People who think, listen or wait better with busy hands want a fidget pad: a small hand toy with many different things to turn, press, flick and rub. It is held in both hands, like a small game controller, and worked by thumbs and fingers. Older children and adults will use it at a desk, in class and on the train, so part of it must be usable without annoying a neighbour. It runs on no battery and does nothing but feel good.

It lives in a pocket or bag, in dry places from 0 to 40 °C, and is handled with sweaty fingers. It is a toy, so EN 71-1 applies, and no small part may come loose, however hard somebody picks at it. Buyers also want to hang it on a thin wrist cord.

This is a cheap product, sold on how much it offers for little money. Processes and suppliers are open.

| Need | Target or limit |
|---|---|
| Overall size, all controls included | at most 120 × 55 × 35 mm |
| Mass | at most 70 g |
| Different things to do | at least 10, of which at least 4 make no click |
| Force to work any control | at most 5 N |
| Anything that springs back | rests within 2° of its home position |
| Thumb push on any control | 50 N without damage |
| Pull on anything that can be gripped | 90 N for 10 s, nothing comes off |
| Life of each sprung control | 100,000 strokes |
| Wrist cord | up to 1.5 mm thick |
| Volume | 200,000 a year |

## Design

**What the hands and the toy standard ask**

1. **Load cases.** Normal use is a few newtons. The 50 N push and the 90 N pull size the parts. Each push needs a solid path to a shell, and each pull needs a shoulder behind a wall. Neither may rest on a spring or a snap fit.

**Room for thirteen functions**

2. **A pill, 103 × 44 × 20 mm.** A round puck at the 55 mm limit is shorter. But the top controls in a row take 25.4 + 10.4 + 9.4 + 23.4 = 69 mm before any gaps, so on a puck they would need two rows and the thumbs would meet. The pill puts joystick, three toothed wheels, ball and four buttons on top. Rocker, turntable, three balls and a thumb hollow go below. Two rollers, a row of bumps, a plunger and a pull knob share the rim.

3. **A seam at mid-height.** A deep tub with a lid would hide the seam, but every side opening would then need a slide in the mould. Here the openings for rollers, plunger, knob and cord all lie on the seam, and both shells mould without slides. Walls are 2 mm ABS.

4. **A carrier screwed into each half.** Shell ribs alone could hold the parts, but the top half's loose pieces would fall out when it is turned over for closing. A 1.5 mm ABS carrier shuts each half in. Ribs and plates of the two carriers stand 0.2 mm apart, so they back each other under a hard push.

5. **A welded seam.** Outside screws would allow repair, but also let a child reach the balls. A 0.3 mm ridge in the top shell overlaps the bottom shell's lip by 0.2 mm and melts into it ultrasonically. The price is that a closed pad cannot be mended.

**Controls that come back**

6. **Joystick.** A gimbal needs two yokes and more springs. One spring under an acetal foot does the job. It pushes a round shoulder of 4.2 mm radius into a socket in the shell, and the opening stops the tilt at 16°. The spring (0.7 mm wire, 9.6 mm across) gives about 1 N/mm × 1.5 mm = 1.5 N. It fits snugly on the foot and in the carrier's cup, because play there would remain as a lean. A hard push lands on a ring inside the spring and goes on to the bottom shell. Under 90 N the socket bears 90 / 19.4 mm² = 4.6 MPa.

7. **Buttons.** Four coil springs would be four more pieces to load. One silicone mat lifts all four caps. Two keys press 2.6 N steel snap domes and click; the other two are silent. Travel is 1.2 mm, or 1.15 mm over a dome. A 0.76 mm steel plate backs the mat.

8. **Balls.** Steel balls roll in acetal cups, which slide 0.35 mm onto a snap dome. The openings are about 0.55 mm smaller than the 10 and 8 mm balls. The three lower balls share one cup and one dome.

9. **Pull knob.** A straight slot would use up half of a 59 mm side that the rollers need. The knob follows the round end instead: 69° at 23 mm radius is 28 mm of travel. An extension spring of 0.35 mm wire pulls 0.35 N at rest and 1.5 N at the end. Its loops see 16 × 1.5 × 3.45 / (π × 0.35³) = 615 MPa, plus about a tenth for their curvature. The neck carries the 90 N pull at 90 / (3.4 × 1.6) = 17 MPa.

10. **Plunger.** A bought micro switch, left unwired, supplies click and return spring in one piece. It trips at 0.5 mm; the collar lands at 0.8 mm, before the switch bottoms at 1.1 mm.

**Controls that snap or spin**

11. **One detent pin for two jobs.** The same flat acetal pin and spring (1.3 N as fitted) serve rocker and clicking roller. The pin drops into twelve notches on the roller. In the rocker it crosses a ridge on the carrier, which throws the rocker 26° from stop to stop. Closed, greased guides hold the pin over most of its length.

12. **Free turning parts.** The wheels run on a 2 mm steel axle, the rollers on moulded stubs. The turntable's hub is held from inside by a washer-head screw, which bears on the shell at 90 / 15 mm² = 6 MPa under the pull.

**Tools that 200,000 a year pay for**

- Eighteen injection moulds: acetal for joystick foot, ball cups and detent pins, ABS for the rest. Cores enter from hidden sides. Gates stay off the bearing surfaces, but shells, wheels, rollers and joystick cap carry theirs where a finger can touch them. A broken-off stub stands up to 0.5 mm proud and can scratch, so each of these gates sits in a pit 0.8 mm deep, and its stub ends 0.3 mm or more below the surface.
- The free roller takes a slide at each end; the pull knob and the bottom carrier take one each.
- The mat is compression moulded, the plate blanked from galvanised strip, and the three kinds of spring coiled from stainless wire, which stands sweat.
- Bought: four balls, axle, four domes, switch, eight 2 × 6.5 mm tapping screws and the turntable's screw.

**Putting it together**

1. Lay the top shell face down. Add buttons, mat, plate with two domes, and wheels on their axle.
2. Add ball and cup. Screw joystick cap and foot together through the shell's greased socket, and push on the spring.
3. Screw down the top carrier with its dome.
4. In the bottom shell fit turntable, rocker with spring and greased pin, then the three balls and their cup. Screw down the bottom carrier with its dome.
5. Add roller spring and greased pin, both rollers, bump bar, switch and plunger.
6. Lay the knob in its greased track and hook its spring over the anchor pin.
7. Set the top half on, try every function, then weld.

**Check against the brief**

- Size: met, about 109 × 48 × 30 mm of 120 × 55 × 35. The rollers add over 4 mm to the body's width.
- Mass: met by estimate, about 61 of 70 g, of which the balls are 10.4 g.
- Functions: met, thirteen against ten. Joystick, wheels, free roller, turntable, hollow and bumps make no click, six against four.
- Working force: to be tested. Domes take 2.6 N, plus the mat's force under two buttons, which must be worked out; the switch takes 1.5 N, the rocker an estimated 1.3 N. The rocker could pass 5 N if its grease is lost and the ridge roughens; the ridge then needs a gentler slope.
- Return within 2°: to be tested. The joystick should rest about 1° off when greased, but unlucky tolerances could reach 2.5°. The trial before welding must catch these, and foot, spring and cup need closer limits before release.
- 50 N push: to be tested.
- 90 N pull, and EN 71-1 as a whole: the pull is to be tested; the stresses above reach 17 of ABS's 40 MPa or so, but leave out bending. The standard's 0.34 N·m twist is missed: the knob's neck would see 340 / (0.25 × 3.9 × 1.6²) = 136 MPa of shear, so it must be thicker, in a taller slot. Twisting the knob's head and pushing the joystick hard sideways are the cases to try first.
- 100,000 strokes: to be tested, domes and pull spring first.
- Sweat, and 0 to 40 °C: to be tested. The balls' steel is not specified yet; it must be stainless, as plain bearing steel rusts.
- Cord: to be tested. The 2.2 mm holes take it. With a locating post between them, the cord would have only about 1.4 mm to the wall below the seam, so both sit to one side of the post, 8 mm apart. A curved rib behind them turns the cord back out. Its groove carries on the line of the holes, with 2.2 − 1.5 = 0.7 mm to spare. A limp cord may still stray from the groove, so this must be tried with a 1.5 mm cord before the shell moulds are cut.
- Volume: not shown. Every special piece comes from a tool, but cavities and cycle times for 200,000 a year, with 800,000 buttons, must be worked out.
- Cost: not costed, which must be done before moulds are ordered. Many small tools and pieces are the price of thirteen functions.

Two matters of feel are accepted: the wheels spin without drag, and the plunger's stroke is short.

design.py (build123d, millimetres) builds the pieces and their assembly, and ends with product, the parts list, where each made piece names the folder of its shop programs. Its other words: bodies: what moves as one, the first standing still; joins: how the copies of a body hold; joints: a tree, each at 0 in the pose drawn; flexible: thin and springy; stops: copies that meet at the end of a range; followers: pushed along until they touch; springs: their two ends; order: each copy with the way it comes from, and how far; show: about six seconds of the product at work; stands: false if it is held, hung or bolted down; bends: pressed aside as the other moves; yearly: how many are made in a year; spec: the ratings, loads, sizes and flows of such a product. Part 1 of 2:

FILE: design.py
"""Fidget pad with thirteen functions. Heights count from the seam between the two shells."""
from contextlib import contextmanager
from functools import cache
from math import asin, atan2, cos, degrees, dist, pi, radians, sin, sqrt, tan

from build123d import *


# Body
LENGTH, WIDTH, HALF, EDGE_R = 103, 44, 10, 4.5
END_R, END_X = WIDTH / 2, (LENGTH - WIDTH) / 2
WALL, RIB, DRAFT, RIB_DRAFT, PLAY = 2, 1.3, 1.5, 0.6, 0.2
INNER, ROOT = HALF - WALL, HALF - WALL / 2  # inside face, and where ribs start
LIP_W, LIP_H, REBATE_W, REBATE_H = 0.9, 1.2, 1, 1.3  # step joint of the ultrasonic weld
DIRECTOR_W, DIRECTOR_H = 0.7, 0.3  # energy director: a 90 degree ridge in the rebate, whose tip melts into the lip
POSTS = [(-42.9, 0), (-7.5, -16.2), (43, 9.1), (43, -9.1)]
POST_W, SOCKET_D, PEG_D, PEG_HOLE, PEG_L = 2.7, 4.8, 2.2, 2.4, 3  # the pegs only lead the shells together
LANYARD, LANYARD_D, LANYARD_R = (END_X, 1 - END_R), 2.2, 4  # the cord turns round this centre, in at one hole and out at the other
GATE_D, GATE_DEPTH = 2, 0.8  # pits of the gates that a finger can touch; their stubs stand up to 0.5 high

# Carriers and their screws
CARRIER_T, CARRIER_W, UPPER_Z, LOWER_Z = 1.5, 26, 3.1, -2.7  # the faces that lie on the bosses
SCREW_D, SCREW_L, PILOT_D, CLEAR_D, BOSS_D = 2, 6.5, 1.6, 2.3, 4.4
UPPER_SCREWS = [(-20.5, 10), (-20.5, -10)]  # a third stands amid the buttons
LOWER_SCREWS = [(x, y) for x in (-2.5, 26.5) for y in (-9, 9)]

# Joystick
STICK_X, WELL_D, WELL_DEPTH, CAP_D, CAP_RIM_Z, CAP_RISE = -33, 25.4, 1.5, 19.8, 12.6, 2.4
PIVOT_Z, TILT, SHOULDER_R, SOCKET_R, HEEL_R = 5.5, 16, 4.2, 4.3, 5
FOOT_D, FOOT_Z, CUP_Z, STEM_D, STEM_Z = 11, 3.3, -3.5, 4.1, 4.2
THRUST_R, STICK_SCREW_Z, CUP_GRIP = 3.2, STEM_Z - RIB, 0.05
STICK_SPRING = {"wire": 0.7, "outer": 9.6, "active_coils": 3, "free_length": 8.3, "fitted_length": FOOT_Z - CUP_Z}  # snug in both seats, so that it stands the stick upright

# Toothed wheels
WHEEL_X, WHEEL_Z, WHEEL_PITCH, WHEEL_D, WHEEL_W, TEETH, TOOTH_H = -11, 5.7, 7.5, 12.6, 2.7, 10, 1.3
WHEEL_EDGE_R, WHEEL_SLOT_D, WHEEL_SLOT_W = 0.3, 13.5, 3.4
AXLE_D, AXLE_L, AXLE_ROOM, HUB_D, HUB_L = 2, 24, 24.6, 4.2, 5.8

# Balls
BALL_X, BALL_Z, BALL_D, BALL_HOLE, MOUTH = 4.7, 7.9, 10, 9.4, 0.2
CLUSTER_X, CLUSTER_Z, CLUSTER_R, CLUSTER_D, CLUSTER_HOLE = -11.7, -8.1, 5.4, 8, 7.4
SEAT_D, SEAT_H, SEAT_FLOOR, SEAT_PLAY, LOBE_R, PIP_D, PIP_L = 12.4, 3, 0.9, 0.15, 4.5, 1.6, 0.3
GATE_FLAT, GATE_GAP = 0.6, 3  # room for the gate stubs of the two seats, which stand up to 0.5 proud
DOME_D, DOME_H, DOME_T, FILM_D = 7, 0.4, 0.05, 8
DOME_RECESS, VENT_D, VENT_OFFSET = 0.3, 1.2, 2
TIP_ROOM = 1.2  # behind the cluster seat, which tips on a stud when only one ball is pressed
CLICK = DOME_H - DOME_T  # a stroke ends only when the dome lies flat
SEAT_Z, TRIPLE_Z = BALL_Z - BALL_D / 2 - SEAT_FLOOR, LOWER_Z - TIP_ROOM  # backs of the two seats
DOME_Z, CLUSTER_DOME_Z = SEAT_Z - PIP_L - DOME_H, LOWER_Z + DOME_RECESS

# Buttons
KEYS_X, KEYS_R, BUTTON_D, BUTTON_PROUD = 27.5, 7.7, 8, 2.8
FLANGE_D, FLANGE_T, BUTTON_TRAVEL, KEY_PRELOAD, KEY_PIP_D = 9.4, 1, 1.2, 0.2, 1.8
PLATE_T, MAT_T, MAT_SQUEEZE, LOCATOR_R, LOCATOR_D, LOCATOR_HOLE = 0.76, 0.8, 0.15, 10.3, 1.6, 1.8
MAT_Z = UPPER_Z + PLATE_T

# Plunger and its click switch
PLUNGER_D, PLUNGER_PROUD = 8.4, 3.4
COLLAR_X, COLLAR_D, COLLAR_T, PLUNGER_TRAVEL, OVERTRAVEL = 48.6, 10.6, 1, 0.8, 0.3
SWITCH_X, SWITCH, SWITCH_KEY, SWITCH_TAB = 44.2, (3, 8.6, 4.8), (PLUNGER_TRAVEL + OVERTRAVEL, 2.4, 1.2), (0.3, 0.7, 1.2)

# Rollers and bump bar
ROLLER_D, ROLLER_L, TREAD_L, TREAD_STEP, FREE_ROLLER = 9, 14.4, 12.4, 0.1, (5.6, -19.6, 1)
DOT_ROWS, DOTS, DOT_PITCH, TREAD_DOT, DOT_H = 10, 5, 2.6, (0.8, 0.12), 0.2
CLICK_ROLLER = (21, 19.6, -1)  # below the seam, so that the bottom shell alone holds it against its spring
NOTCHES, NOTCH_TIP_R, NOTCH_ROOT_R = 12, 4.6, 4
STUB_D, STUB_HOLE, STUB_L, SEAT_W = 2.5, 2.8, 2.2, 6.4  # pivots of rollers and rocker
BAR_X, BAR_L, BAR_H, BAR_NECK, BUMPS = 3, 14, 5.6, (11, 2.8), 5

# Detents of the rocker and the clicking roller: a flat pin with a chisel nose, guided over all but that nose
PIN_T, PIN_W, PIN_L, NOSE_R, GUIDE_PLAY, GUIDE_DRAFT, GUIDE_WALL = 2.4, 3, 6.8, 0.4, 0.25, 0.5, 1.2
GUIDE = (PIN_W + GUIDE_PLAY, PIN_T + GUIDE_PLAY)  # at its mouth
DETENT_SPRING = {"wire": 0.25, "outer": 2.2, "active_coils": 7, "free_length": 6, "fitted_length": 4}
NOTCH_ANGLE = atan2(NOTCH_TIP_R * sin(pi / NOTCHES), NOTCH_TIP_R * cos(pi / NOTCHES) - NOTCH_ROOT_R)  # from its middle to a flank
NOTCH_DRAFT = ROLLER_L / 2 * tan(radians(GUIDE_DRAFT))  # at the roller's middle
PIN_Y = CLICK_ROLLER[1] - NOTCH_ROOT_R - (NOSE_R - NOTCH_DRAFT) / sin(NOTCH_ANGLE) + NOSE_R - PIN_L
GUIDE_Y, GUIDE_END_Y = CLICK_ROLLER[1] - NOTCH_TIP_R - PLAY, PIN_Y - DETENT_SPRING["fitted_length"]

# Underside
ROCKER_X, ROCKER_Z, ROCKER_R, ROCKER_W, ROCKER_FACE, THROW = 34, -7.5, 11.5, 8.6, 4.8, 13
RIDGE_H, RIDGE_SLOPE, CREST_R, FLANK_R, GUIDE_Z = 6.5, 28, 0.2, 8, 6  # hollow flanks meet the pin at one angle all through the throw
FLANK = Vector(0, FLANK_R * sin(radians(RIDGE_SLOPE)), RIDGE_H - FLANK_R * cos(radians(RIDGE_SLOPE)))  # its centre, from the pivot
_, ACROSS, ALONG = FLANK.rotate(Axis.X, THROW)
ROCKER_PIN = ALONG + sqrt((FLANK_R - NOSE_R) ** 2 - ACROSS**2) + NOSE_R - PIN_L
GUIDE_END_Z = ROCKER_PIN - DETENT_SPRING["fitted_length"]
DISC_X, DISC_D, DISC_PROUD, RECESS, DISC_GAP, SPINDLE_D, BEARING_Z, SERRATIONS = 13, 19.5, 2, 1, 0.3, 4.4, -5.5, 48
HOLLOW_X, HOLLOW_AXES, HOLLOW_DEPTH = -33, (27, 21), 1.8

# Pull knob: it swings about the centre of the left end, from its tip toward the near side
SLOT_H, SLOT_END = 2, 254
KNOB_D, KNOB_T, NECK_ANGLE, RAIL_R, FOOT_R, TRACK_ANGLE, TAIL_ANGLE = 8, 2, 5, 19, 16.6, 90, 79
PULL = SLOT_END - NECK_ANGLE - 180
EYE_R, EYE_ANGLE, EYE_D, LUG_T, LEG_ANGLE = 14.5, 70, 1.6, 1.4, 12
ANCHOR, ANCHOR_D, HOOK_Z, HOOK_ROOM, SET_BACK = (2, 16.1), 2, -3.2, 0.6, 0.4
EYE = (-END_X + EYE_R * cos(radians(EYE_ANGLE)), EYE_R * sin(radians(EYE_ANGLE)))
PULL_SPRING = {"wire": 0.35, "outer": 3.8, "active_coils": 46, "free_length": 22.5}  # its loops stand at right angles
HOOK_REACH = EYE_D / 2 - PULL_SPRING["wire"], dist(EYE, ANCHOR) + ANCHOR_D / 2 + PULL_SPRING["wire"]  # its two ends, from the eye
PULL_SPRING["fitted_length"] = round(HOOK_REACH[1] - HOOK_REACH[0], 1)

SEAM = 15  # above the floor; the raised end of the rocker is the lowest point
CUT, ALONG_X, ALONG_Y, DOWN = Mode.SUBTRACT, (0, 90, 0), (-90, 0, 0), (180, 0, 0)


@contextmanager
def extruded(root, tip, mode=Mode.ADD, draft=RIB_DRAFT):
    """A sketch at the height root, extruded to the height tip; it narrows by the draft."""
    with BuildSketch(Plane.XY.offset(root)) as outline:
        yield
    solid = extrude(outline.sketch, abs(tip - root), taper=draft, mode=Mode.PRIVATE)
    add(solid if tip > root else solid.mirror(Plane.XY.offset(root)), mode=mode)


def revolved(*points, mode=Mode.ADD, start=0, arc=360):
    """An outline of (r, z) points, revolved about z."""
    with BuildSketch(Plane.XZ) as outline:
        Polygon(*points, align=None)
    add(revolve(outline.sketch, Axis.Z, arc, mode=Mode.PRIVATE).rotate(Axis.Z, start), mode=mode)


def cradle(centre, heading, d, length, side):
    """Cuts the seat of a level shaft; it is open toward the other shell."""
    along = Vector(1, 0, 0).rotate(Axis.Z, heading)
    with BuildSketch(Plane(centre, x_dir=(0, 0, -side), z_dir=along)) as outline:
        Circle(d / 2)
        Rectangle(d, d, align=(Align.MIN, Align.CENTER))
    extrude(outline.sketch, length / 2, both=True, mode=CUT)


def dot(d, high, turn):
    """A low round grip dot, d across at its foot."""
    r = (d * d / 4 + high * high) / (2 * high)
    with Locations(Rot(*turn) * Pos(0, 0, high - r)):
        Sphere(r, arc_size1=degrees(asin(1 - (high + 0.2) / r)), align=None)


def sink_gate(x, y, z, turn=(0, 0, 0)):
    """Cuts the pit of a gate, whose stub then ends below the surface."""
    with Locations((x, y, z)):
        Cylinder(GATE_D / 2, 2 * GATE_DEPTH, rotation=turn, mode=CUT)


def polar(x, r, count, start=0):
    """Evenly spaced points round (x, 0)."""
    return [(x + r * cos(a), r * sin(a)) for a in (radians(start + 360 * k / count) for k in range(count))]


def star(tip, root, count):
    """An outline of straight-flanked teeth."""
    return Polygon(*[p for pair in zip(polar(0, tip, count), polar(0, root, count, 180 / count)) for p in pair], align=None)


BUTTONS, LOCATORS, CLUSTER = polar(KEYS_X, KEYS_R, 4), polar(KEYS_X, LOCATOR_R, 4, 45), polar(CLUSTER_X, CLUSTER_R, 3)
KEY_VENTS = polar(KEYS_X, KEYS_R + VENT_OFFSET, 4)
WHEELS = [(WHEEL_X, k * WHEEL_PITCH, WHEEL_Z) for k in (-1, 0, 1)]
AXLE_RIBS = [(WHEEL_X, k * WHEEL_PITCH) for k in (-1.5, -0.5, 0.5, 1.5)]
ROLLER_SEATS = [(x + k * (ROLLER_L + STUB_L + 1) / 2, y) for x, y, _ in (FREE_ROLLER, CLICK_ROLLER) for k in (-1, 1)]
ROCKER_SEATS = [(ROCKER_X + k * (ROCKER_W + STUB_L + PLAY) / 2, 0) for k in (-1, 1)]


@cache
def half_body(side, inset=0):
    """Half of the pill, above (1) or below (-1) the seam, with its well, or its recess and thumb hollow."""
    with BuildPart() as body:
        with extruded(0, side * (HALF - inset), draft=DRAFT):
            SlotOverall(LENGTH - 2 * inset, WIDTH - 2 * inset)
        fillet(body.edges().group_by(Axis.Z)[-1 if side > 0 else 0], EDGE_R - inset)
        if side > 0:
            r, floor = WELL_D / 2 + inset / 2, HALF - WELL_DEPTH - inset
            with Locations((STICK_X, 0)):
                revolved((0, floor + 0.8), (4.5, floor + 0.8), (r - 1, floor), (r, HALF - inset), (r, HALF + 1), (0, HALF + 1), mode=CUT)
        else:
            with extruded(-HALF, RECESS + inset - HALF, CUT, DRAFT), Locations((DISC_X, 0)):
                Circle(DISC_D / 2 + 2 * PLAY + inset)
            centre = (HOLLOW_X, 0, HOLLOW_DEPTH - HALF - HOLLOW_AXES[1])
            with BuildSketch(Plane(centre, x_dir=(1, 0, 0), z_dir=(0, 1, 0))):
                Ellipse(HOLLOW_AXES[0] + inset, HOLLOW_AXES[1] + inset)
                split(bisect_by=Plane.XZ, keep=Keep.BOTTOM)
            revolve(axis=Axis(centre, (1, 0, 0)), mode=CUT)
    return body.part


@cache
def roller_window(centre):
    """The room of a roller in the side wall."""
    with BuildPart() as window:
        for side in (1, -1):
            with extruded(0, side * HALF), Locations(centre[:2]):
                Rectangle(ROLLER_L + 3 * PLAY, 2 * ROLLER_D)
        with Locations(centre):
            Cylinder(ROLLER_D / 2 + DOT_H + 1.5 * PLAY, 2 * ROLLER_L, rotation=ALONG_X, mode=Mode.INTERSECT)
    return window.part


def shell_wall(side):
    """What both shells have: the wall, the knob's track, the roller seats and the pocket of the switch."""
    root, (depth, width, height) = side * ROOT, SWITCH
    with BuildPart() as ribs:
        r, tip = RAIL_R - RIB / 2 - PLAY, SLOT_H if side > 0 else 0
        with Locations((-END_X, 0)):  # track
            revolved((r - RIB, root), (r, root), (r - 0.1, tip), (r - RIB + 0.1, tip), start=TRACK_ANGLE, arc=SLOT_END - TRACK_ANGLE)
        with extruded(root, 0), Locations(LANYARD):  # curved rib that turns the cord back out
            Circle(LANYARD_R + WALL)
            Circle(LANYARD_R, mode=CUT)
        with extruded(root, REBATE_H if side > 0 else 0), Locations(*ROLLER_SEATS):  # roller seats
            Rectangle(STUB_L, SEAT_W)
        with extruded(root, 0), Locations((COLLAR_X + PLAY / 4, 0)):  # flat for the plunger's collar
            Rectangle(WALL, COLLAR_D + WALL, align=(Align.MIN, Align.CENTER))
        front, back = COLLAR_X - COLLAR_T - PLUNGER_TRAVEL, SWITCH_X - depth / 2
        with extruded(root, 0), Locations((front, 0)):  # switch pocket; its front stops the collar before the switch bottoms
            Rectangle(front - back + RIB + PLAY / 2, width + 2 * RIB, align=(Align.MAX, Align.CENTER))
        with extruded(0, root, CUT), Locations((SWITCH_X, 0)):
            Rectangle(depth + PLAY, width + PLAY)
        with extruded(0, root, CUT), Locations((front, 0)):
            Rectangle(depth, width - WALL)
        with Locations((back - PLAY / 2, 0)):  # notches for the switch's solder tabs
            Box(1, 2 * width, SWITCH_TAB[2] + 4 * PLAY, align=(Align.MIN, Align.CENTER, Align.CENTER), mode=CUT)
        with extruded(root, side * (height + PLAY) / 2), Locations((SWITCH_X - 0.3, 0)):
            Rectangle(depth + PLAY, RIB)
        add(half_body(side, WALL / 2), mode=Mode.INTERSECT)
    add(half_body(side))
    add(half_body(side, WALL), mode=CUT)
    add(ribs.part)


def seam_openings(side):
    """Cuts what the seam splits: rollers, plunger, lanyard holes, bump bar and the knob's slot."""
    for centre in (FREE_ROLLER, CLICK_ROLLER):
        add(roller_window(centre), mode=CUT)
        cradle(centre, 0, STUB_HOLE, ROLLER_L + 2 * STUB_L + 1.4, side)
    cradle((LENGTH / 2 - WALL, 0, 0), 0, PLUNGER_D + 2 * PLAY, 2.5 * WALL, side)
    with BuildSketch(Plane((LANYARD_R, 0, 0), x_dir=(0, 0, -side), z_dir=(0, -1, 0))) as outline:  # both lanyard holes, and the groove in the rib behind them
        Circle(LANYARD_D / 2)
        Rectangle(LANYARD_D, LANYARD_D, align=(Align.MIN, Align.CENTER))
    with Locations(LANYARD):
        add(revolve(outline.sketch, Axis.Z, mode=Mode.PRIVATE), mode=CUT)
    with Locations((BAR_X, END_R, 0)):
        Box(BAR_NECK[0] + PLAY, 3 * WALL, BAR_NECK[1] + PLAY, mode=CUT)
    with Locations((-END_X, 0)):
        revolved((RAIL_R, 0), (END_R + 1, 0), (END_R + 1, SLOT_H), (RAIL_R, SLOT_H), mode=CUT, start=180 - NECK_ANGLE, arc=PULL + 2 * NECK_ANGLE)


def screw_bosses(places, side, face):
    """Bosses for the tapping screws of a carrier."""
    with Locations(*places):
        with extruded(side * ROOT, face):
            Circle(BOSS_D / 2)
        with extruded(face, side * (INNER + 0.6), CUT):
            Circle(PILOT_D / 2)


def ball_hole(d, hole, z, side):
    """Cuts the seat of a ball, which stays behind an undersize hole with a broken edge."""
    with Locations((0, 0, z)):
        Sphere(d / 2 + 0.1, mode=CUT)
    revolved((0, z), (hole / 2, z), (hole / 2, side * (HALF - MOUTH)), (hole / 2 + 0.3, side * HALF), (0, side * HALF), mode=CUT)


def make_top_shell():
    with BuildPart() as shell:
        shell_wall(1)
        with extruded(0, REBATE_H, CUT, 0):  # rebate for the lip
            SlotOverall(LENGTH - 2 * REBATE_W, WIDTH - 2 * REBATE_W)
            SlotOverall(LENGTH - 2 * WALL - PLAY, WIDTH - 2 * WALL - PLAY, mode=CUT)
            with Locations((LENGTH / 2, 0)):
                Rectangle(4 * WALL, COLLAR_D + WALL + 1, mode=CUT)
        with BuildPart():  # energy director
            for inset, mode, slope in ((REBATE_W, Mode.ADD, 45), (REBATE_W + DIRECTOR_W, CUT, -45)):
                with extruded(REBATE_H, REBATE_H - DIRECTOR_H, mode, slope):
                    SlotOverall(LENGTH - 2 * inset, WIDTH - 2 * inset)
        seam_openings(1)
        sink_gate(12.7, 0, HALF)  # between ball and buttons
        with extruded(REBATE_H + PLAY, CLICK_ROLLER[2] + STUB_HOLE / 2, draft=0), Locations(*ROLLER_SEATS[2:]):  # tongues over the clicking roller's stubs
            Rectangle(STUB_L - 2 * PLAY, STUB_HOLE - 2 * PLAY)
        with Locations((STICK_X, 0, PIVOT_Z)):  # socket of the joystick; its rim stops the tilt
            Sphere(SOCKET_R, mode=CUT)
            r = STEM_D / 2 / cos(radians(TILT))
            revolved((0, 0), (r, 0), (r + 5 * tan(radians(TILT)), 5), (0, 5), mode=CUT)
        with Locations(*WHEELS):  # wheel slots
            Cylinder(WHEEL_SLOT_D / 2, WHEEL_SLOT_W, rotation=ALONG_Y, mode=CUT)
        with extruded(ROOT, WHEEL_Z - AXLE_D / 2), Locations(*AXLE_RIBS):  # axle cradles
            Rectangle(AXLE_D + 3, RIB)
        cradle((WHEEL_X, 0, WHEEL_Z), 90, AXLE_D + 0.1, AXLE_ROOM, 1)
        with Locations((BALL_X, 0)):
            r, rest = BALL_D / 2 + PLAY, SEAT_Z + SEAT_H + SEAT_PLAY
            revolved((r, ROOT), (r + 0.05, rest), (r + 1.1, rest), (r + 1.15, ROOT))  # collar that stops the ball seat
            ball_hole(BALL_D, BALL_HOLE, BALL_Z, 1)
        with Locations(*BUTTONS):
            Cylinder(BUTTON_D / 2 + PLAY, 2 * HALF, mode=CUT)
        screw_bosses(UPPER_SCREWS, 1, UPPER_Z)
        screw_bosses([(KEYS_X, 0)], 1, MAT_Z)  # on the backing plate
        with extruded(ROOT, MAT_Z + MAT_T - MAT_SQUEEZE), Locations(*LOCATORS):  # pins that hold and locate the mat
            Rectangle(POST_W - 0.3, POST_W - 0.3)
        with extruded(MAT_Z + MAT_T, UPPER_Z - CARRIER_T, draft=0), Locations(*LOCATORS):
            Circle(LOCATOR_D / 2)
        with Locations(*POSTS):  # posts with locating pegs
            with extruded(INNER + 0.2, 0):
                Rectangle(POST_W, POST_W)
            with extruded(0, -PEG_L, draft=0):
                Circle(PEG_D / 2)
            revolved((PEG_D / 2 - 0.3, -PEG_L), (PEG_D, -PEG_L), (PEG_D, 2 - PEG_L), mode=CUT)  # lead-in
        with Locations(ANCHOR):  # socket over the anchor pin; it shuts the pull spring's loop in
            with extruded(ROOT, HOOK_Z + HOOK_ROOM):
                Circle(BOSS_D / 2)
            with extruded(HOOK_Z + HOOK_ROOM, INNER, CUT):
                Circle(ANCHOR_D / 2 + PLAY)
            with extruded(HOOK_Z + HOOK_ROOM, 0, CUT):  # below the seam it is open on the spring's side, to clear the coils
                Rectangle(BOSS_D, BOSS_D, align=(Align.MAX, Align.CENTER))
    return shell.part


def thrust_ring():
    """The outline on which a push on the joystick goes down to the bottom shell."""
    with Locations((STICK_X, 0)):
        Circle(THRUST_R)
        Circle(THRUST_R - RIB, mode=CUT)

def make_bottom_shell():
    with BuildPart() as shell:
        shell_wall(-1)
        with extruded(0, LIP_H, draft=0):  # lip, and the cheeks of the roller seats
            Rectangle(LENGTH, WIDTH)
            SlotOverall(LENGTH - 2 * WALL, WIDTH - 2 * WALL, mode=CUT)
            with Locations(*ROLLER_SEATS):
                Rectangle(STUB_L - 2 * PLAY, SEAT_W - 2 * PLAY)
            SlotOverall(LENGTH - 2 * (WALL - LIP_W), WIDTH - 2 * (WALL - LIP_W), mode=Mode.INTERSECT)
            with Locations((LENGTH / 2, 0)):
                Rectangle(4 * WALL, COLLAR_D + WALL + 1 + 2 * PLAY, mode=CUT)
        seam_openings(-1)
        sink_gate(0, -14, -HALF)  # beside the turntable
        with Locations((DISC_X, 0)):  # bearing of the turntable
            r = SPINDLE_D / 2 + PLAY
            revolved((0, -INNER), (r + 1.4, -INNER), (r + 1.3, BEARING_Z), (0, BEARING_Z))
            revolved((0, -HALF), (r - 0.05, -HALF), (r, BEARING_Z), (0, BEARING_Z), mode=CUT)
        with extruded(-INNER, TRIPLE_Z - SEAT_H, draft=0), Locations(*polar(CLUSTER_X, CLUSTER_R, 3, 60)):  # studs that stop the cluster seat
            Circle(1)
        with Locations(*CLUSTER):
            ball_hole(CLUSTER_D, CLUSTER_HOLE, CLUSTER_Z, -1)
        with extruded(-ROOT, ROCKER_Z + STUB_D / 2, draft=0), Locations(*ROCKER_SEATS):  # rocker cradles and opening
            Rectangle(STUB_L - 2 * PLAY, SEAT_W)
        with extruded(-HALF, 0, CUT, 0), Locations((ROCKER_X, 0)):
            RectangleRounded(ROCKER_W + 3 * PLAY, 2 * ROCKER_R + 3 * PLAY, 0.6)
        cradle((ROCKER_X, 0, ROCKER_Z), 0, STUB_HOLE, ROCKER_W + 2 * STUB_L + PLAY, -1)
        screw_bosses(LOWER_SCREWS, -1, LOWER_Z)
        with extruded(-INNER - 0.2, 0), Locations(*POSTS):  # sockets for the pegs
            Circle(SOCKET_D / 2)
        with Locations(*POSTS):
            revolved((0, 0), (PEG_HOLE / 2, 0), (PEG_HOLE / 2, -PEG_L), (PEG_HOLE / 2 - 0.15, -INNER), (0, -INNER), mode=CUT)
        with Locations(ANCHOR):  # anchor pin of the pull spring, on a shoulder
            r, shoulder = ANCHOR_D / 2, HOOK_Z - HOOK_ROOM
            with extruded(-ROOT, shoulder), Locations((SET_BACK, 0)):  # the shoulder stands back from the coils
                Circle(r + 0.65)
            revolved((0, shoulder), (r, shoulder), (r - 0.06, 0), (r - 0.4, LIP_H), (0, LIP_H))
        with extruded(HOLLOW_DEPTH - ROOT, CUP_Z - RIB - PLAY):  # ring that backs the joystick's cup under a hard push
            thrust_ring()
    return shell.part


def dome_seat(z, side):
    """Cuts the recess that centres a dome, and its air vent."""
    with extruded(z, z + side * DOME_RECESS, CUT, 0):
        Circle((FILM_D + PLAY) / 2)
    with extruded(z, z - side * RIB, CUT, 0), Locations((VENT_OFFSET, 0)):
        Circle(VENT_D / 2)

def make_top_carrier():
    under, half = UPPER_Z - CARRIER_T, CARRIER_W / 2
    mouth, floor = FOOT_D / 2 + 0.8, STICK_SPRING["outer"] / 2 - CUP_GRIP
    with BuildPart() as carrier:
        with extruded(under, UPPER_Z, draft=0):
            Polygon((KEYS_X, half), (-23, half), (STICK_X - 2, mouth), (STICK_X - 2, -mouth), (-23, -half), (KEYS_X, -half), align=None)
            with Locations((KEYS_X, 0)):
                Circle(half)
            with Locations((STICK_X, 0)):
                Circle(mouth + RIB)
        with extruded(under, LOWER_Z + CARRIER_T + PLAY), Locations((-0.5, 0)), GridLocations(0, CARRIER_W - RIB - 2 * PLAY, 1, 2):  # stiffening ribs
            Rectangle(35, RIB)
        with extruded(under, LOWER_Z + CARRIER_T + PLAY), Locations((STICK_X, 0)), GridLocations(0, WHEEL_PITCH, 1, 2):  # ribs from the cup to the ball's pocket
            Rectangle(BALL_X - STICK_X, RIB, align=(Align.MIN, Align.CENTER))
        with Locations((STICK_X, 0)):  # spring cup, whose cone centres the end coil
            revolved((0, CUP_Z - RIB), (floor + 1, CUP_Z - RIB), (mouth + 1, under), (0, under))
            revolved((0, CUP_Z), (floor, CUP_Z), (mouth, UPPER_Z), (0, UPPER_Z), mode=CUT)
        with extruded(CUP_Z, under):  # seat of the heel, which takes the thumb's push
            thrust_ring()
        with Locations((STICK_X, 0, PIVOT_Z)):
            Sphere(HEEL_R + PLAY, mode=CUT)
        with Locations((BALL_X, 0)):  # pocket of the ball seat
            r, top = SEAT_D / 2 + PLAY, SEAT_Z + SEAT_H
            revolved((0, DOME_Z - RIB), (r + 1.2, DOME_Z - RIB), (r + RIB, under), (r + RIB, UPPER_Z), (r + 1.2, top), (0, top))
            revolved((0, DOME_Z + DOME_RECESS), (r - 0.02, DOME_Z + DOME_RECESS), (r + 0.03, top), (0, top), mode=CUT)
            dome_seat(DOME_Z, 1)
        with extruded(UPPER_Z, WHEEL_Z - AXLE_D / 2, draft=0):  # posts under the axle
            with Locations(*AXLE_RIBS):
                Rectangle(AXLE_D + 1, RIB)
            with Locations((WHEEL_X, 0)), GridLocations(0, AXLE_L, 1, 2):
                Rectangle(AXLE_D + 1, RIB)
        with extruded(under, WHEEL_Z + 0.4, draft=0), Locations((WHEEL_X, 0)), GridLocations(0, AXLE_ROOM + 1, 1, 2):  # cheeks at its ends
            Rectangle(AXLE_D + 1, 1)
        with extruded(under, UPPER_Z, CUT, 0):
            with Locations(*[w[:2] for w in WHEELS]):
                RectangleRounded(WHEEL_D, WHEEL_W + 1, 0.5)
            with Locations(*UPPER_SCREWS, (KEYS_X, 0)):
                Circle(CLEAR_D / 2)
            with Locations(*LOCATORS, *KEY_VENTS):
                Circle(LOCATOR_HOLE / 2)
    return carrier.part


def lobes(r):
    """The outline round the three cluster balls, r from their centres."""
    RegularPolygon(CLUSTER_R, 3)
    offset(amount=r)


def make_bottom_carrier():
    top, half, end = LOWER_Z + CARRIER_T, CARRIER_W / 2, ROCKER_SEATS[1][0] + 0.7
    roof, guide = UPPER_Z - CARRIER_T - PLAY, TRIPLE_Z - SEAT_H - PLAY
    room = (GUIDE[0] + 2 * GUIDE_WALL + 0.7, 8.6)  # in which the rocker's guide swings
    x, _, z = CLICK_ROLLER
    with BuildPart() as carrier:
        with BuildSketch(Plane.XY.offset(LOWER_Z)) as plate:
            Polygon((end, half), (-1, half), (-17, 10.8), (-20.6, 7), (-20.6, -7), (-17, -10.8), (-1, -half), (end, -half), align=None)
            fillet(plate.vertices(), 3)
            with Locations(*LOWER_SCREWS):
                Circle(CLEAR_D / 2, mode=CUT)
        extrude(amount=CARRIER_T)
        with Locations((CLUSTER_X, 0)):  # guide of the cluster seat
            with extruded(LOWER_Z, guide):
                lobes(LOBE_R + PLAY + 1.2)
            with extruded(guide, LOWER_Z, CUT):
                lobes(LOBE_R + PLAY)
            with extruded(guide, LOWER_Z, CUT), PolarLocations(CLUSTER_R + LOBE_R, 3):  # gaps for the seat's gate stub, whichever way it is put in
                Rectangle(2 * WALL, GATE_GAP)
            dome_seat(CLUSTER_DOME_Z, -1)
        with extruded(LOWER_Z, ROCKER_Z + STUB_D / 2 + PLAY / 2), Locations(*ROCKER_SEATS):  # posts that shut the rocker's pivots in
            Rectangle(RIB, STUB_D + 2)
        with extruded(top, roof, draft=0), Locations((ROCKER_X, 0)):  # hood, with the ridge that the rocker's pin snaps over
            RectangleRounded(room[0] + 2.2, room[1] + 2.2, 1)
        with extruded(top, roof), Locations((x, 0), (ROCKER_X, 0)):  # ribs on which the carriers back each other under a hard push
            Rectangle(RIB, CARRIER_W - 2 * RIB)
        with BuildSketch(Plane.YZ.offset(ROCKER_X)) as pocket:
            with Locations((0, ROCKER_Z + FLANK.Z)), GridLocations(2 * FLANK.Y, 0, 2, 1):
                Circle(FLANK_R)
            with Locations((0, LOWER_Z)):
                Rectangle(room[1], HALF, align=(Align.CENTER, Align.MIN), mode=Mode.INTERSECT)
            fillet(pocket.vertices().filter_by(lambda v: abs(v.X) < 0.01), CREST_R)
        extrude(amount=room[0] / 2, both=True, mode=CUT)
        for tip in (roof, z - GUIDE[1] / 2 - GUIDE_WALL):  # closed guide for the roller's pin and spring
            with extruded(LOWER_Z, tip), Locations((x, GUIDE_Y)):
                Rectangle(GUIDE[0] + 2 * GUIDE_WALL, GUIDE_Y - GUIDE_END_Y + RIB, align=(Align.CENTER, Align.MAX))
        with BuildSketch(Plane.XZ.offset(-GUIDE_Y)), Locations((x, z)):
            Rectangle(*GUIDE)
        extrude(amount=GUIDE_Y - GUIDE_END_Y, taper=GUIDE_DRAFT, mode=CUT)
    return carrier.part


def make_joystick_cap():
    r, stem, pilot, rim = CAP_D / 2, STEM_D / 2, PILOT_D / 2, CAP_RIM_Z - STEM_Z
    top = rim + CAP_RISE
    with BuildPart() as cap:
        with BuildSketch(Plane.XZ) as section:
            with BuildLine():
                crown = TangentArc((0, top), (r, rim + 0.3), tangent=(1, 0))
                Polyline(crown @ 1, (r, rim - 0.6), (r - 1.3, rim - 0.6), (stem + 1.5, top - 2.3), (stem + 0.4, top - 3), (stem, top - 4.5), (stem, 0.3), (stem - 0.2, 0),
                         (pilot + 0.05, 0), (pilot - 0.05, top - 2.3), (0, top - 2.3), crown @ 0)  # underside, and stem with pilot hole
            make_face()
            fillet(section.vertices().group_by(Axis.X)[-1], 0.45)
        revolve(axis=Axis.Z)
        sink_gate(0, 0, top)
    return cap.part


def make_joystick_foot():
    under, r = FOOT_Z - PIVOT_Z, FOOT_D / 2
    spigot = STICK_SPRING["outer"] / 2 - STICK_SPRING["wire"]
    with BuildPart() as foot:
        Sphere(HEEL_R)  # heel, trimmed to locate the spring
        with extruded(under, -HEEL_R, Mode.INTERSECT):
            Circle(spigot)
        Sphere(SHOULDER_R, arc_size1=0, arc_size2=55, align=None)  # shoulder
        revolved((0, under), (r, under), (r, under + 1.2), (SHOULDER_R, under + 1.2), (SHOULDER_R, 0), (0, 0))
        with extruded(STEM_Z - PIVOT_Z, SHOULDER_R, CUT, 0):  # socket of the stem
            Circle((STEM_D + 0.1) / 2)
        with extruded(STICK_SCREW_Z - PIVOT_Z, -HEEL_R, CUT, 0):  # counterbore
            Circle(BOSS_D / 2)
        Hole(CLEAR_D / 2)
    return foot.part


def make_wheel():
    with BuildPart() as wheel:
        with BuildSketch():
            fillet(star(WHEEL_D / 2 + 0.35, WHEEL_D / 2 - TOOTH_H - 0.05, TEETH).vertices(), 0.6)
        extrude(amount=WHEEL_W / 2, both=True)
        fillet(wheel.edges().filter_by(Plane.XY), WHEEL_EDGE_R)
        Cylinder(HUB_D / 2, HUB_L)
        Hole(AXLE_D / 2 + 0.1)
        sink_gate(4, 0, WHEEL_W / 2)
    return wheel.part


def make_ball_seat():
    with BuildPart() as seat:
        with extruded(0, SEAT_H):
            Circle(SEAT_D / 2)
            with Locations((SEAT_D / 2 - GATE_FLAT, 0)):  # flat that keeps the gate's stub off the pocket's wall
                Rectangle(SEAT_D, SEAT_D, align=(Align.MIN, Align.CENTER), mode=CUT)
        with extruded(0, -PIP_L):  # pip on the dome
            Circle(PIP_D / 2)
        with Locations((0, 0, SEAT_FLOOR + BALL_D / 2 + 0.1)):
            Sphere(BALL_D / 2 + 0.1, mode=CUT)
    return seat.part


def make_cluster_seat():
    with BuildPart() as seat:
        with extruded(0, SEAT_H):
            lobes(LOBE_R)
        with extruded(0, TRIPLE_Z - CLUSTER_DOME_Z + DOME_H):  # pip on the dome
            Circle(PIP_D / 2)
        with Locations((0, 0, TRIPLE_Z - CLUSTER_Z + 0.1)), PolarLocations(CLUSTER_R, 3):
            Sphere(CLUSTER_D / 2 + 0.1, mode=CUT)
            Hole(1.5)
    return seat.part


def make_button():
    top = FLANGE_T + WALL + BUTTON_PROUD
    with BuildPart() as button:
        with extruded(0, FLANGE_T, draft=0):
            Circle(FLANGE_D / 2)
        with extruded(FLANGE_T, top):
            Circle(BUTTON_D / 2)
        fillet(button.edges().group_by(Axis.Z)[-1], 0.4)
        with extruded(0, top - 1.6, CUT, 1):
            Circle(BUTTON_D / 2 - 1.7)
        with extruded(top - 1.6, 0), PolarLocations(0, 2, 0, 180):  # cross that backs the mat's key and pip
            Rectangle(BUTTON_D - 3, 1.1)
    return button.part


def make_button_mat():
    key, pip = INNER - FLANGE_T - MAT_Z + KEY_PRELOAD, BUTTON_TRAVEL + KEY_PRELOAD  # as moulded: the buttons preload the keys
    with BuildPart() as mat:
        with extruded(0, MAT_T, draft=0):
            Circle(CARRIER_W / 2)
            Circle(BOSS_D / 2, mode=CUT)
            with PolarLocations(LOCATOR_R, 4, 45):
                Circle(LOCATOR_HOLE / 2, mode=CUT)
        with PolarLocations(KEYS_R, 4):  # keys on thin cones, each with a pip that ends the stroke on the plate
            revolved((0, MAT_T), (4.5, MAT_T), (3, 2.3), (3, key), (0, key))
            revolved((0, 0), (3.8, 0), (3.8, MAT_T), (2.3, 2.3), (1.4, 2.3), (KEY_PIP_D / 2, pip), (0, pip), mode=CUT)
        with PolarLocations(KEYS_R + 4.5, 4):  # air vents
            Box(3, 1, 0.5, mode=CUT)
    return mat.part


def make_backing_plate():
    with BuildPart() as plate:
        with BuildSketch():
            Circle(CARRIER_W / 2)
            Circle(CLEAR_D / 2, mode=CUT)
            with PolarLocations(LOCATOR_R, 4, 45):
                Circle(LOCATOR_HOLE / 2, mode=CUT)
            with PolarLocations(KEYS_R + VENT_OFFSET, 4):  # air vents under the domes
                Circle(VENT_D / 2, mode=CUT)
        extrude(amount=PLATE_T)
    return plate.part


def make_plunger():
    top = COLLAR_T + LENGTH / 2 + PLUNGER_PROUD - COLLAR_X
    reach = SWITCH_X + SWITCH[0] / 2 + SWITCH_KEY[0] - COLLAR_X + COLLAR_T
    with BuildPart() as plunger:
        with extruded(0, COLLAR_T, draft=0):
            Circle(COLLAR_D / 2)
        with extruded(COLLAR_T, top):
            Circle(PLUNGER_D / 2)
        fillet(plunger.edges().group_by(Axis.Z)[-1], 1.1)
        with extruded(0, top - 1.8, CUT):
            Circle(PLUNGER_D / 2 - 1.4)
        with extruded(top - 1.8, reach):  # pin that trips the switch
            Circle(1.2)
    return plunger.part


def roller_ends():
    """Cores a roller from both ends, round its stub axles; four spokes carry each stub."""
    end, r = ROLLER_L / 2, STUB_D / 2
    for side in (1, -1):
        revolved((0, side * 1.7), (2.45, side * 1.7), (2.55, side * end), (0, side * end), mode=CUT)
        revolved((0, side * 1.7), (r + 0.2, side * 1.7), (r + 0.1, side * end), (r, side * end), (r, side * (end + STUB_L)), (0, side * (end + STUB_L)))
        with extruded(side * 1.7, side * end), PolarLocations(2, 4):
            Rectangle(WALL, 1)


def make_free_roller():
    with BuildPart() as roller:
        Cylinder(ROLLER_D / 2 - TREAD_STEP, ROLLER_L)
        fillet(roller.edges().filter_by(GeomType.CIRCLE), 0.9)
        Cylinder(ROLLER_D / 2, TREAD_L)
        with Locations(*[(0, 0, (k - (DOTS - 1) / 2) * DOT_PITCH) for k in range(DOTS)]), PolarLocations(ROLLER_D / 2, DOT_ROWS, 90):
            dot(*TREAD_DOT, ALONG_X)
        sink_gate(ROLLER_D / 2, 0, DOT_PITCH / 2, ALONG_X)  # amid four dots
        roller_ends()
    return roller.part


def make_click_roller():
    with BuildPart() as roller:
        with extruded(-ROLLER_L / 2, ROLLER_L / 2, draft=GUIDE_DRAFT):  # shallow notches, for the detent and for grip
            star(NOTCH_TIP_R, NOTCH_ROOT_R, NOTCHES)
        fillet(roller.edges().filter_by(lambda e: e.length > ROLLER_L / 2), 0.3)
        roller_ends()
        sink_gate(2.9, 0, -ROLLER_L / 2)  # where a spoke meets the rim
    return roller.part


def make_bump_bar():
    with BuildPart() as bar:
        with BuildSketch(Plane.XZ.offset(-0.05)):  # head
            RectangleRounded(BAR_L, BAR_H, 1.5)
        extrude(amount=-1.2)
        with Locations((0, -WALL / 2)):
            Box(BAR_NECK[0], WALL + 1, BAR_NECK[1])
            with Locations((0, 0, -BAR_NECK[1] / 2), (0, 0, BAR_NECK[1] / 2)), GridLocations(BAR_NECK[0] - 3, 0, 2, 1):  # ridges that melt into the shells when these are welded
                Box(0.5, WALL + 1, 0.5, rotation=(0, 45, 0))
        with BuildSketch(Plane.XZ.offset(WALL + 0.25)):  # flange
            RectangleRounded(BAR_L - 1, BAR_H - 0.6, 1)
        extrude(amount=1.2)
        with Locations((0, 0.8)), GridLocations((BAR_L - 4) / (BUMPS - 1), 0, BUMPS, 1):
            Sphere(1.2, arc_size3=180, align=None)
    return bar.part


def make_pull_knob():
    low, high, mid, r = PLAY, SLOT_H - PLAY, SLOT_H / 2, RIB / 2
    back = END_R + PLAY
    with BuildPart() as knob:
        revolved((FOOT_R, low), (RAIL_R - r, low), (RAIL_R - r + 0.05, low - 2), (RAIL_R + r - 0.1, low - 2), (RAIL_R + r, mid), (RAIL_R + r - 0.1, high + 2),
                 (RAIL_R - r + 0.05, high + 2), (RAIL_R - r, high), (FOOT_R, high), start=TAIL_ANGLE, arc=180 + NECK_ANGLE - TAIL_ANGLE)  # foot, with its rail
        revolved((RAIL_R, low), (back + 0.5, low), (back + 0.5, high), (RAIL_R, high), start=180 - NECK_ANGLE, arc=2 * NECK_ANGLE)  # neck
        with BuildSketch(Plane.XY.offset(mid)) as head:
            with BuildLine():
                face = TangentArc((-back - KNOB_T, 0), (-back - KNOB_T + 0.3, KNOB_D / 2), tangent=(0, 1))
                Polyline(face @ 1, (-back - 0.1, KNOB_D / 2), (-back, 0), face @ 0)
            make_face()
            fillet(head.vertices().group_by(Axis.Y)[-1], 0.6)
        revolve(axis=Axis((0, 0, mid), (1, 0, 0)))
        with Locations(*[(-back - KNOB_T + 0.1, y, mid + z) for y, z in polar(0, 2.2, 6)]):
            dot(0.9, DOT_H, (0, -90, 0))
        under = HOOK_Z - LUG_T / 2
        revolved((FOOT_R - 1.5, under), (FOOT_R - 0.1, under), (FOOT_R, low), (FOOT_R, high), (FOOT_R - 1.4, high), start=TAIL_ANGLE, arc=LEG_ANGLE)  # leg, down to the spring's level
        revolved((EYE_R - 0.5, under), (FOOT_R - 0.1, under), (FOOT_R - 0.1, under + LUG_T), (EYE_R - 0.5, under + LUG_T), start=EYE_ANGLE, arc=TAIL_ANGLE - EYE_ANGLE + LEG_ANGLE)
        with Locations((EYE[0] + END_X, EYE[1], HOOK_Z)):  # closed eye for the spring's loop
            Cylinder(EYE_D / 2 + RIB, LUG_T)
            Cylinder(EYE_D / 2, LUG_T, mode=CUT)
    return knob.part

def make_rocker():
    skirt = ROCKER_R * sin(asin((LOWER_Z - ROCKER_Z) / ROCKER_R) - radians(THROW))  # its ends strike the carrier
    with BuildPart() as rocker:
        with BuildSketch(Plane.YZ):
            Circle(ROCKER_R)
            with Locations((0, skirt)):
                Rectangle(2 * ROCKER_R, ROCKER_R, align=(Align.CENTER, Align.MIN), mode=CUT)
            with Locations((0, -ROCKER_FACE - 80)):
                Circle(80, mode=CUT)
        extrude(amount=ROCKER_W, both=True)
        with BuildSketch(Plane.XZ):  # draft on both sides
            w = ROCKER_W / 2
            Polygon((w, 0), (w - 0.15, 8), (0.15 - w, 8), (-w, 0), (0.15 - w, -8), (w - 0.15, -8), align=None)
        extrude(amount=2 * ROCKER_R, both=True, mode=Mode.INTERSECT)
        fillet(rocker.edges().filter_by(lambda e: e.bounding_box().max.Z < -ROCKER_FACE / 2), 0.9)
        Cylinder(STUB_D / 2, ROCKER_W + 2 * STUB_L - 2 * PLAY, rotation=ALONG_X)
        with extruded(skirt, GUIDE_Z):
            RectangleRounded(GUIDE[0] + 2 * GUIDE_WALL, GUIDE[1] + 2 * GUIDE_WALL, 0.8)
        with extruded(skirt, GUIDE_END_Z, CUT), GridLocations(0, ROCKER_R + 1.1, 1, 2):
            RectangleRounded(ROCKER_W - 2.6, 6.6, 0.6)
        with extruded(GUIDE_Z, GUIDE_END_Z, CUT, GUIDE_DRAFT):  # guide for the spring and pin
            Rectangle(*GUIDE)
    return rocker.part


def make_turntable():
    face, back, top = -DISC_PROUD - RECESS, -DISC_GAP, BEARING_Z + HALF - RECESS + PLAY
    with BuildPart() as disc:
        with extruded(face, back, draft=0):
            Circle(DISC_D / 2)
            with PolarLocations(DISC_D / 2 + 0.2, SERRATIONS, 180 / SERRATIONS):
                Rectangle(0.7, 0.7, 45, mode=CUT)
        revolved((3.4, back), (3.6, back - 1), (DISC_D / 2 - 1.9, back - 1), (DISC_D / 2 - 1.7, back), mode=CUT)
        revolved((0, back), (3.2, back), (3.2, 0), (SPINDLE_D / 2, 0), (SPINDLE_D / 2 - 0.05, top), (0, top))  # thrust ring and hub
        with extruded(top, face + 1.2, CUT, 0):
            Circle(PILOT_D / 2)
        for r in (2.5, 4, 5.5, 8.5):  # rings and three dots for grip
            revolved((r - 0.3, face), (r + 0.3, face), (r, face + 0.15), mode=CUT)
        with Locations((0, 0, face)), PolarLocations(7, 3):
            dot(1.5, 2 * DOT_H, DOWN)
    return disc.part


def make_detent_pin():
    r, point = PIN_T / 2, PIN_L + NOSE_R * (sqrt(2) - 1)
    with BuildPart() as pin:
        with BuildSketch() as outline:
            Polygon((-r, 0), (r, 0), (r, point - r), (0, point), (-r, point - r), align=None)
            fillet(outline.vertices().filter_by(lambda v: v.Y > r), NOSE_R)
        extrude(amount=PIN_W / 2, both=True)
    return pin.part


def make_spring(size):  # the room that the coils take
    with BuildPart() as spring:
        with BuildSketch():
            Circle(size["outer"] / 2)
            Circle(size["outer"] / 2 - size["wire"], mode=CUT)
        extrude(amount=size["fitted_length"])
    return spring.part


def make_ball(d):
    with BuildPart() as ball:
        Sphere(d / 2)
    return ball.part


def make_axle():
    with BuildPart() as axle:
        Cylinder(AXLE_D / 2, AXLE_L, align=(Align.CENTER, Align.CENTER, Align.MIN))
        chamfer(axle.edges().filter_by(GeomType.CIRCLE), 0.2)
    return axle.part


def make_screw(length=SCREW_L, washer=3.8):
    r = SCREW_D / 2
    with BuildPart() as screw:
        revolved((0, -length), (0.2, -length), (r, 1.6 - length), (r, 0), (washer / 2, 0), (washer / 2, 0.5), (1.9, 0.5), (1.9, 1), (1.3, 1.7), (0, 1.7))
        with extruded(1.7, 0.7, CUT, 0):  # cross recess
            Rectangle(2, 0.5)
            Rectangle(0.5, 2)
    return screw.part


def make_snap_dome():  # on its adhesive film
    with BuildPart() as dome:
        with BuildSketch(Plane.XZ):
            with BuildLine():
                top = TangentArc((0, DOME_H), (DOME_D / 2, DOME_T), tangent=(1, 0))
                under = TangentArc((0, DOME_H - DOME_T), (DOME_D / 2, 0), tangent=(1, 0))
                Polyline(top @ 1, (FILM_D / 2, DOME_T), (FILM_D / 2, 0), under @ 1)
                Line(top @ 0, under @ 0)
            make_face()
        revolve(axis=Axis.Z)
    return dome.part


def make_switch_body():
    with BuildPart() as body:
        Box(*SWITCH)
        with Locations((-SWITCH[0] / 2, 0)):  # solder tabs, left bare
            Box(SWITCH_TAB[0], SWITCH[1] + 2 * SWITCH_TAB[1], SWITCH_TAB[2], align=(Align.MIN, Align.CENTER, Align.CENTER))
        with Locations((SWITCH[0] / 2, 0)):
            Box(2 * (SWITCH_KEY[0] + 1), SWITCH_KEY[1] + PLAY, SWITCH_KEY[2] + PLAY, mode=CUT)
    return body.part

def make_switch_key():
    with BuildPart() as key:
        with Locations((SWITCH[0] / 2 - 1, 0)):
            Box(SWITCH_KEY[0] + 1, *SWITCH_KEY[1:], align=(Align.MIN, Align.CENTER, Align.CENTER))
    return key.part


def at(x, y, z):
    """A point of the product, from its height above the seam."""
    return [x, y, z + SEAM]


def place(x, y, z, turn=(0, 0, 0)):
    return Location(at(x, y, z), turn)


ROCKER = place(ROCKER_X, 0, ROCKER_Z, (-THROW, 0, 0))
ROLLER_PIN, ROLLER_SPRING = [(CLICK_ROLLER[0], y, CLICK_ROLLER[2]) for y in (PIN_Y, GUIDE_END_Y)]
PULL_WAY = (Vector(ANCHOR) - Vector(EYE)).normalized()
PULL_ENDS = [Vector(at(*EYE, HOOK_Z)) + PULL_WAY * reach for reach in HOOK_REACH]

if __name__ == "__main__":
    wheel, button, dome, screw, pin = make_wheel(), make_button(), make_snap_dome(), make_screw(), make_detent_pin()
    small_ball, detent_spring = make_ball(CLUSTER_D), make_spring(DETENT_SPRING)
    assembly = Compound(children=[
        place(0, 0, 0) * make_bottom_shell(),  # Bottom shell-1
        place(0, 0, 0) * make_top_shell(),  # Top shell-1
        place(0, 0, 0) * make_top_carrier(),  # Top carrier-1
        place(0, 0, 0) * make_bottom_carrier(),  # Bottom carrier-1
        *[place(x, y, UPPER_Z - CARRIER_T, DOWN) * screw for x, y in UPPER_SCREWS + [(KEYS_X, 0)]],  # Screw
        *[place(x, y, LOWER_Z + CARRIER_T) * screw for x, y in LOWER_SCREWS],  # Screw
        place(STICK_X, 0, STICK_SCREW_Z, DOWN) * screw,  # Screw-8
        place(STICK_X, 0, STEM_Z) * make_joystick_cap(),  # Joystick cap-1
        place(STICK_X, 0, PIVOT_Z) * make_joystick_foot(),  # Joystick foot-1
        place(STICK_X, 0, CUP_Z) * make_spring(STICK_SPRING),  # Joystick spring-1
        *[place(*w, ALONG_Y) * Rot(0, 0, turn) * wheel for w, turn in zip(WHEELS, (4, 5, 19))],  # Wheel
        place(WHEEL_X, -AXLE_L / 2, WHEEL_Z, ALONG_Y) * make_axle(),  # Axle-1
        place(BALL_X, 0, BALL_Z) * make_ball(BALL_D),  # Ball-1
        place(BALL_X, 0, SEAT_Z) * make_ball_seat(),  # Ball seat-1
        *[place(x, y, CLUSTER_Z) * small_ball for x, y in CLUSTER],  # Cluster ball
        place(CLUSTER_X, 0, TRIPLE_Z, DOWN) * make_cluster_seat(),  # Cluster seat-1
        *[place(x, y, INNER - FLANGE_T) * button for x, y in BUTTONS],  # Button
        place(KEYS_X, 0, MAT_Z) * make_button_mat(),  # Button mat-1
        place(KEYS_X, 0, UPPER_Z) * make_backing_plate(),  # Backing plate-1
        *[place(x, y, MAT_Z) * dome for x, y in BUTTONS[:2]],  # Snap dome
        place(BALL_X, 0, DOME_Z) * dome,  # Snap dome-3
        place(CLUSTER_X, 0, CLUSTER_DOME_Z, DOWN) * dome,  # Snap dome-4
        place(COLLAR_X - COLLAR_T, 0, 0, ALONG_X) * make_plunger(),  # Plunger-1
        place(SWITCH_X, 0, 0) * make_switch_body(),  # Click switch-1
        place(SWITCH_X, 0, 0) * make_switch_key(),  # Click switch key-1
        place(*FREE_ROLLER, ALONG_X) * Rot(0, 0, 5) * make_free_roller(),  # Free roller-1
        place(*CLICK_ROLLER, ALONG_X) * Rot(0, 0, 180 / NOTCHES) * make_click_roller(),  # Click roller-1
        place(*ROLLER_PIN, ALONG_X) * pin,  # Detent pin-1
        place(*ROLLER_SPRING, ALONG_Y) * detent_spring,  # Detent spring-1
        ROCKER * make_rocker(),  # Rocker-1
        ROCKER * Location((0, 0, ROCKER_PIN), (90, 90, 0)) * pin,  # Detent pin-2
        ROCKER * Pos(0, 0, GUIDE_END_Z) * detent_spring,  # Detent spring-2
        place(BAR_X, END_R, 0) * make_bump_bar(),  # Bump bar-1
        place(-END_X, 0, 0) * make_pull_knob(),  # Pull knob-1
        Plane(PULL_ENDS[0], x_dir=PULL_WAY.rotate(Axis.Z, 90), z_dir=PULL_WAY).location * make_spring(PULL_SPRING),  # Pull spring-1
        place(DISC_X, 0, RECESS - HALF) * make_turntable(),  # Turntable-1
        place(DISC_X, 0, BEARING_Z + PLAY) * make_screw(5, 6.5),  # Turntable screw-1
    ])

X, Y, UP, DN = [1, 0, 0], [0, 1, 0], [0, 0, 1], [0, 0, -1]
RED, WHITE = "#f5403e plastic", "white plastic"
PIN_AXIS = [0, sin(radians(THROW)), cos(radians(THROW))]


def made(folder, material="ABS", finish=RED):
    return {"folder": folder, "material": material, "finish": finish}


def joint(name, kind, centre, axis, on="frame", **more):
    return {"name": name, "type": kind, "on": on, "moves": name, "at": at(*centre), "axis": axis, **more}


def stops(name, end, mover, home, far, start=0):
    return [{"joint": name, "at": start, "between": [mover, home]}, {"joint": name, "at": end, "between": [mover, far]}]


def put(way, *copies, **more):
    return {"put": list(copies), "from": way, "travel": 30, **more}


def copies(name, *numbers):
    return [f"{name}-{n}" for n in numbers]


def in_rocker(z):
    return list((ROCKER * Pos(0, 0, z)).position)


product = {
    "name": "Fidget pad",
    "yearly": 200000,
    "stands": False,
    "pieces": {
        "Top shell": made("top_shell", finish=WHITE),
        "Bottom shell": made("bottom_shell", finish=WHITE),
        "Top carrier": made("top_carrier", finish=WHITE),
        "Bottom carrier": made("bottom_carrier", finish=WHITE),
        "Joystick cap": made("joystick_cap"),
        "Joystick foot": made("joystick_foot", "acetal (POM)"),
        "Wheel": made("wheel"),
        "Ball seat": made("ball_seat", "acetal (POM)", WHITE),
        "Cluster seat": made("cluster_seat", "acetal (POM)", WHITE),
        "Button": made("button"),
        "Button mat": made("button_mat", "silicone", "black rubber"),
        "Backing plate": made("backing_plate", "galvanised steel DX51D", "zinc steel"),
        "Plunger": made("plunger"),
        "Free roller": made("free_roller"),
        "Click roller": made("click_roller"),
        "Bump bar": made("bump_bar"),
        "Pull knob": made("pull_knob"),
        "Rocker": made("rocker"),
        "Turntable": made("turntable"),
        "Detent pin": made("detent_pin", "acetal (POM)", WHITE),
        "Joystick spring": made("joystick_spring", "stainless steel 304", "stainless steel"),
        "Detent spring": made("detent_spring", "stainless steel 304", "stainless steel"),
        "Pull spring": made("pull_spring", "stainless steel 304", "stainless steel"),
        "Ball": {"bought": f"BALL {BALL_D}", "finish": "chrome"},
        "Cluster ball": {"bought": f"BALL {CLUSTER_D}", "finish": "chrome"},
        "Axle": {"bought": f"ISO2338 {AXLE_D}x{AXLE_L}"},
        "Screw": {"bought": f"TAPPING {SCREW_D}x{SCREW_L}"},
        "Turntable screw": {"bought": "washer-head tapping screw 2 x 5", "material": "steel", "finish": "zinc steel", "grams": 0.3,
                            "threads": [{"male": True, "d": SCREW_D, "pitch": -0.9, "from": [0, 0, 0], "to": [0, 0, -5]}]},
        "Snap dome": {"bought": "self-adhesive snap dome 7 mm, 2.6 N", "material": "stainless spring steel 301", "finish": "stainless steel", "grams": 0.02, "flexible": True},
        "Click switch": {"bought": "surface-mount micro switch 8.6 x 4.8 x 3, 1.5 N, trips at 0.5 of 1.1 mm, unwired", "material": "PA6", "finish": "black plastic", "grams": 0.2},
        "Click switch key": {"bought": "surface-mount micro switch 8.6 x 4.8 x 3, 1.5 N, trips at 0.5 of 1.1 mm, unwired", "material": "PA6", "finish": WHITE, "grams": 0.01},
    },
    "bodies": {
        "frame": ["Bottom shell-1"], "joystick": ["Joystick foot-1", "Joystick cap-1", "Screw-8"],
        **{f"wheel {n}": [f"Wheel-{n}"] for n in (1, 2, 3)},
        **{f"button {n}": [f"Button-{n}"] for n in (1, 2, 3, 4)},
        "ball press": ["Ball seat-1"], "ball": ["Ball-1"], "cluster press": ["Cluster seat-1"],
        **{f"cluster ball {n}": [f"Cluster ball-{n}"] for n in (1, 2, 3)},
        "plunger": ["Plunger-1"], "switch key": ["Click switch key-1"],
        "free roller": ["Free roller-1"], "click roller": ["Click roller-1"], "roller pin": ["Detent pin-1"],
        "rocker": ["Rocker-1"], "rocker pin": ["Detent pin-2"],
        "pull": ["Pull knob-1"], "turntable": ["Turntable-1", "Turntable screw-1"],
    },
    "joins": [
        ["Top shell-1", "Bottom shell-1", "weld"],  # ultrasonic, along the lip
        ["Bump bar-1", "Top shell-1", "weld"], ["Bump bar-1", "Bottom shell-1", "weld"],  # in the same stroke
        ["Snap dome-1", "Backing plate-1", "glue"], ["Snap dome-2", "Backing plate-1", "glue"],  # placed by a jig on the plate's holes, and stuck down by their own film
        ["Snap dome-3", "Top carrier-1", "glue"], ["Snap dome-4", "Bottom carrier-1", "glue"],
    ],
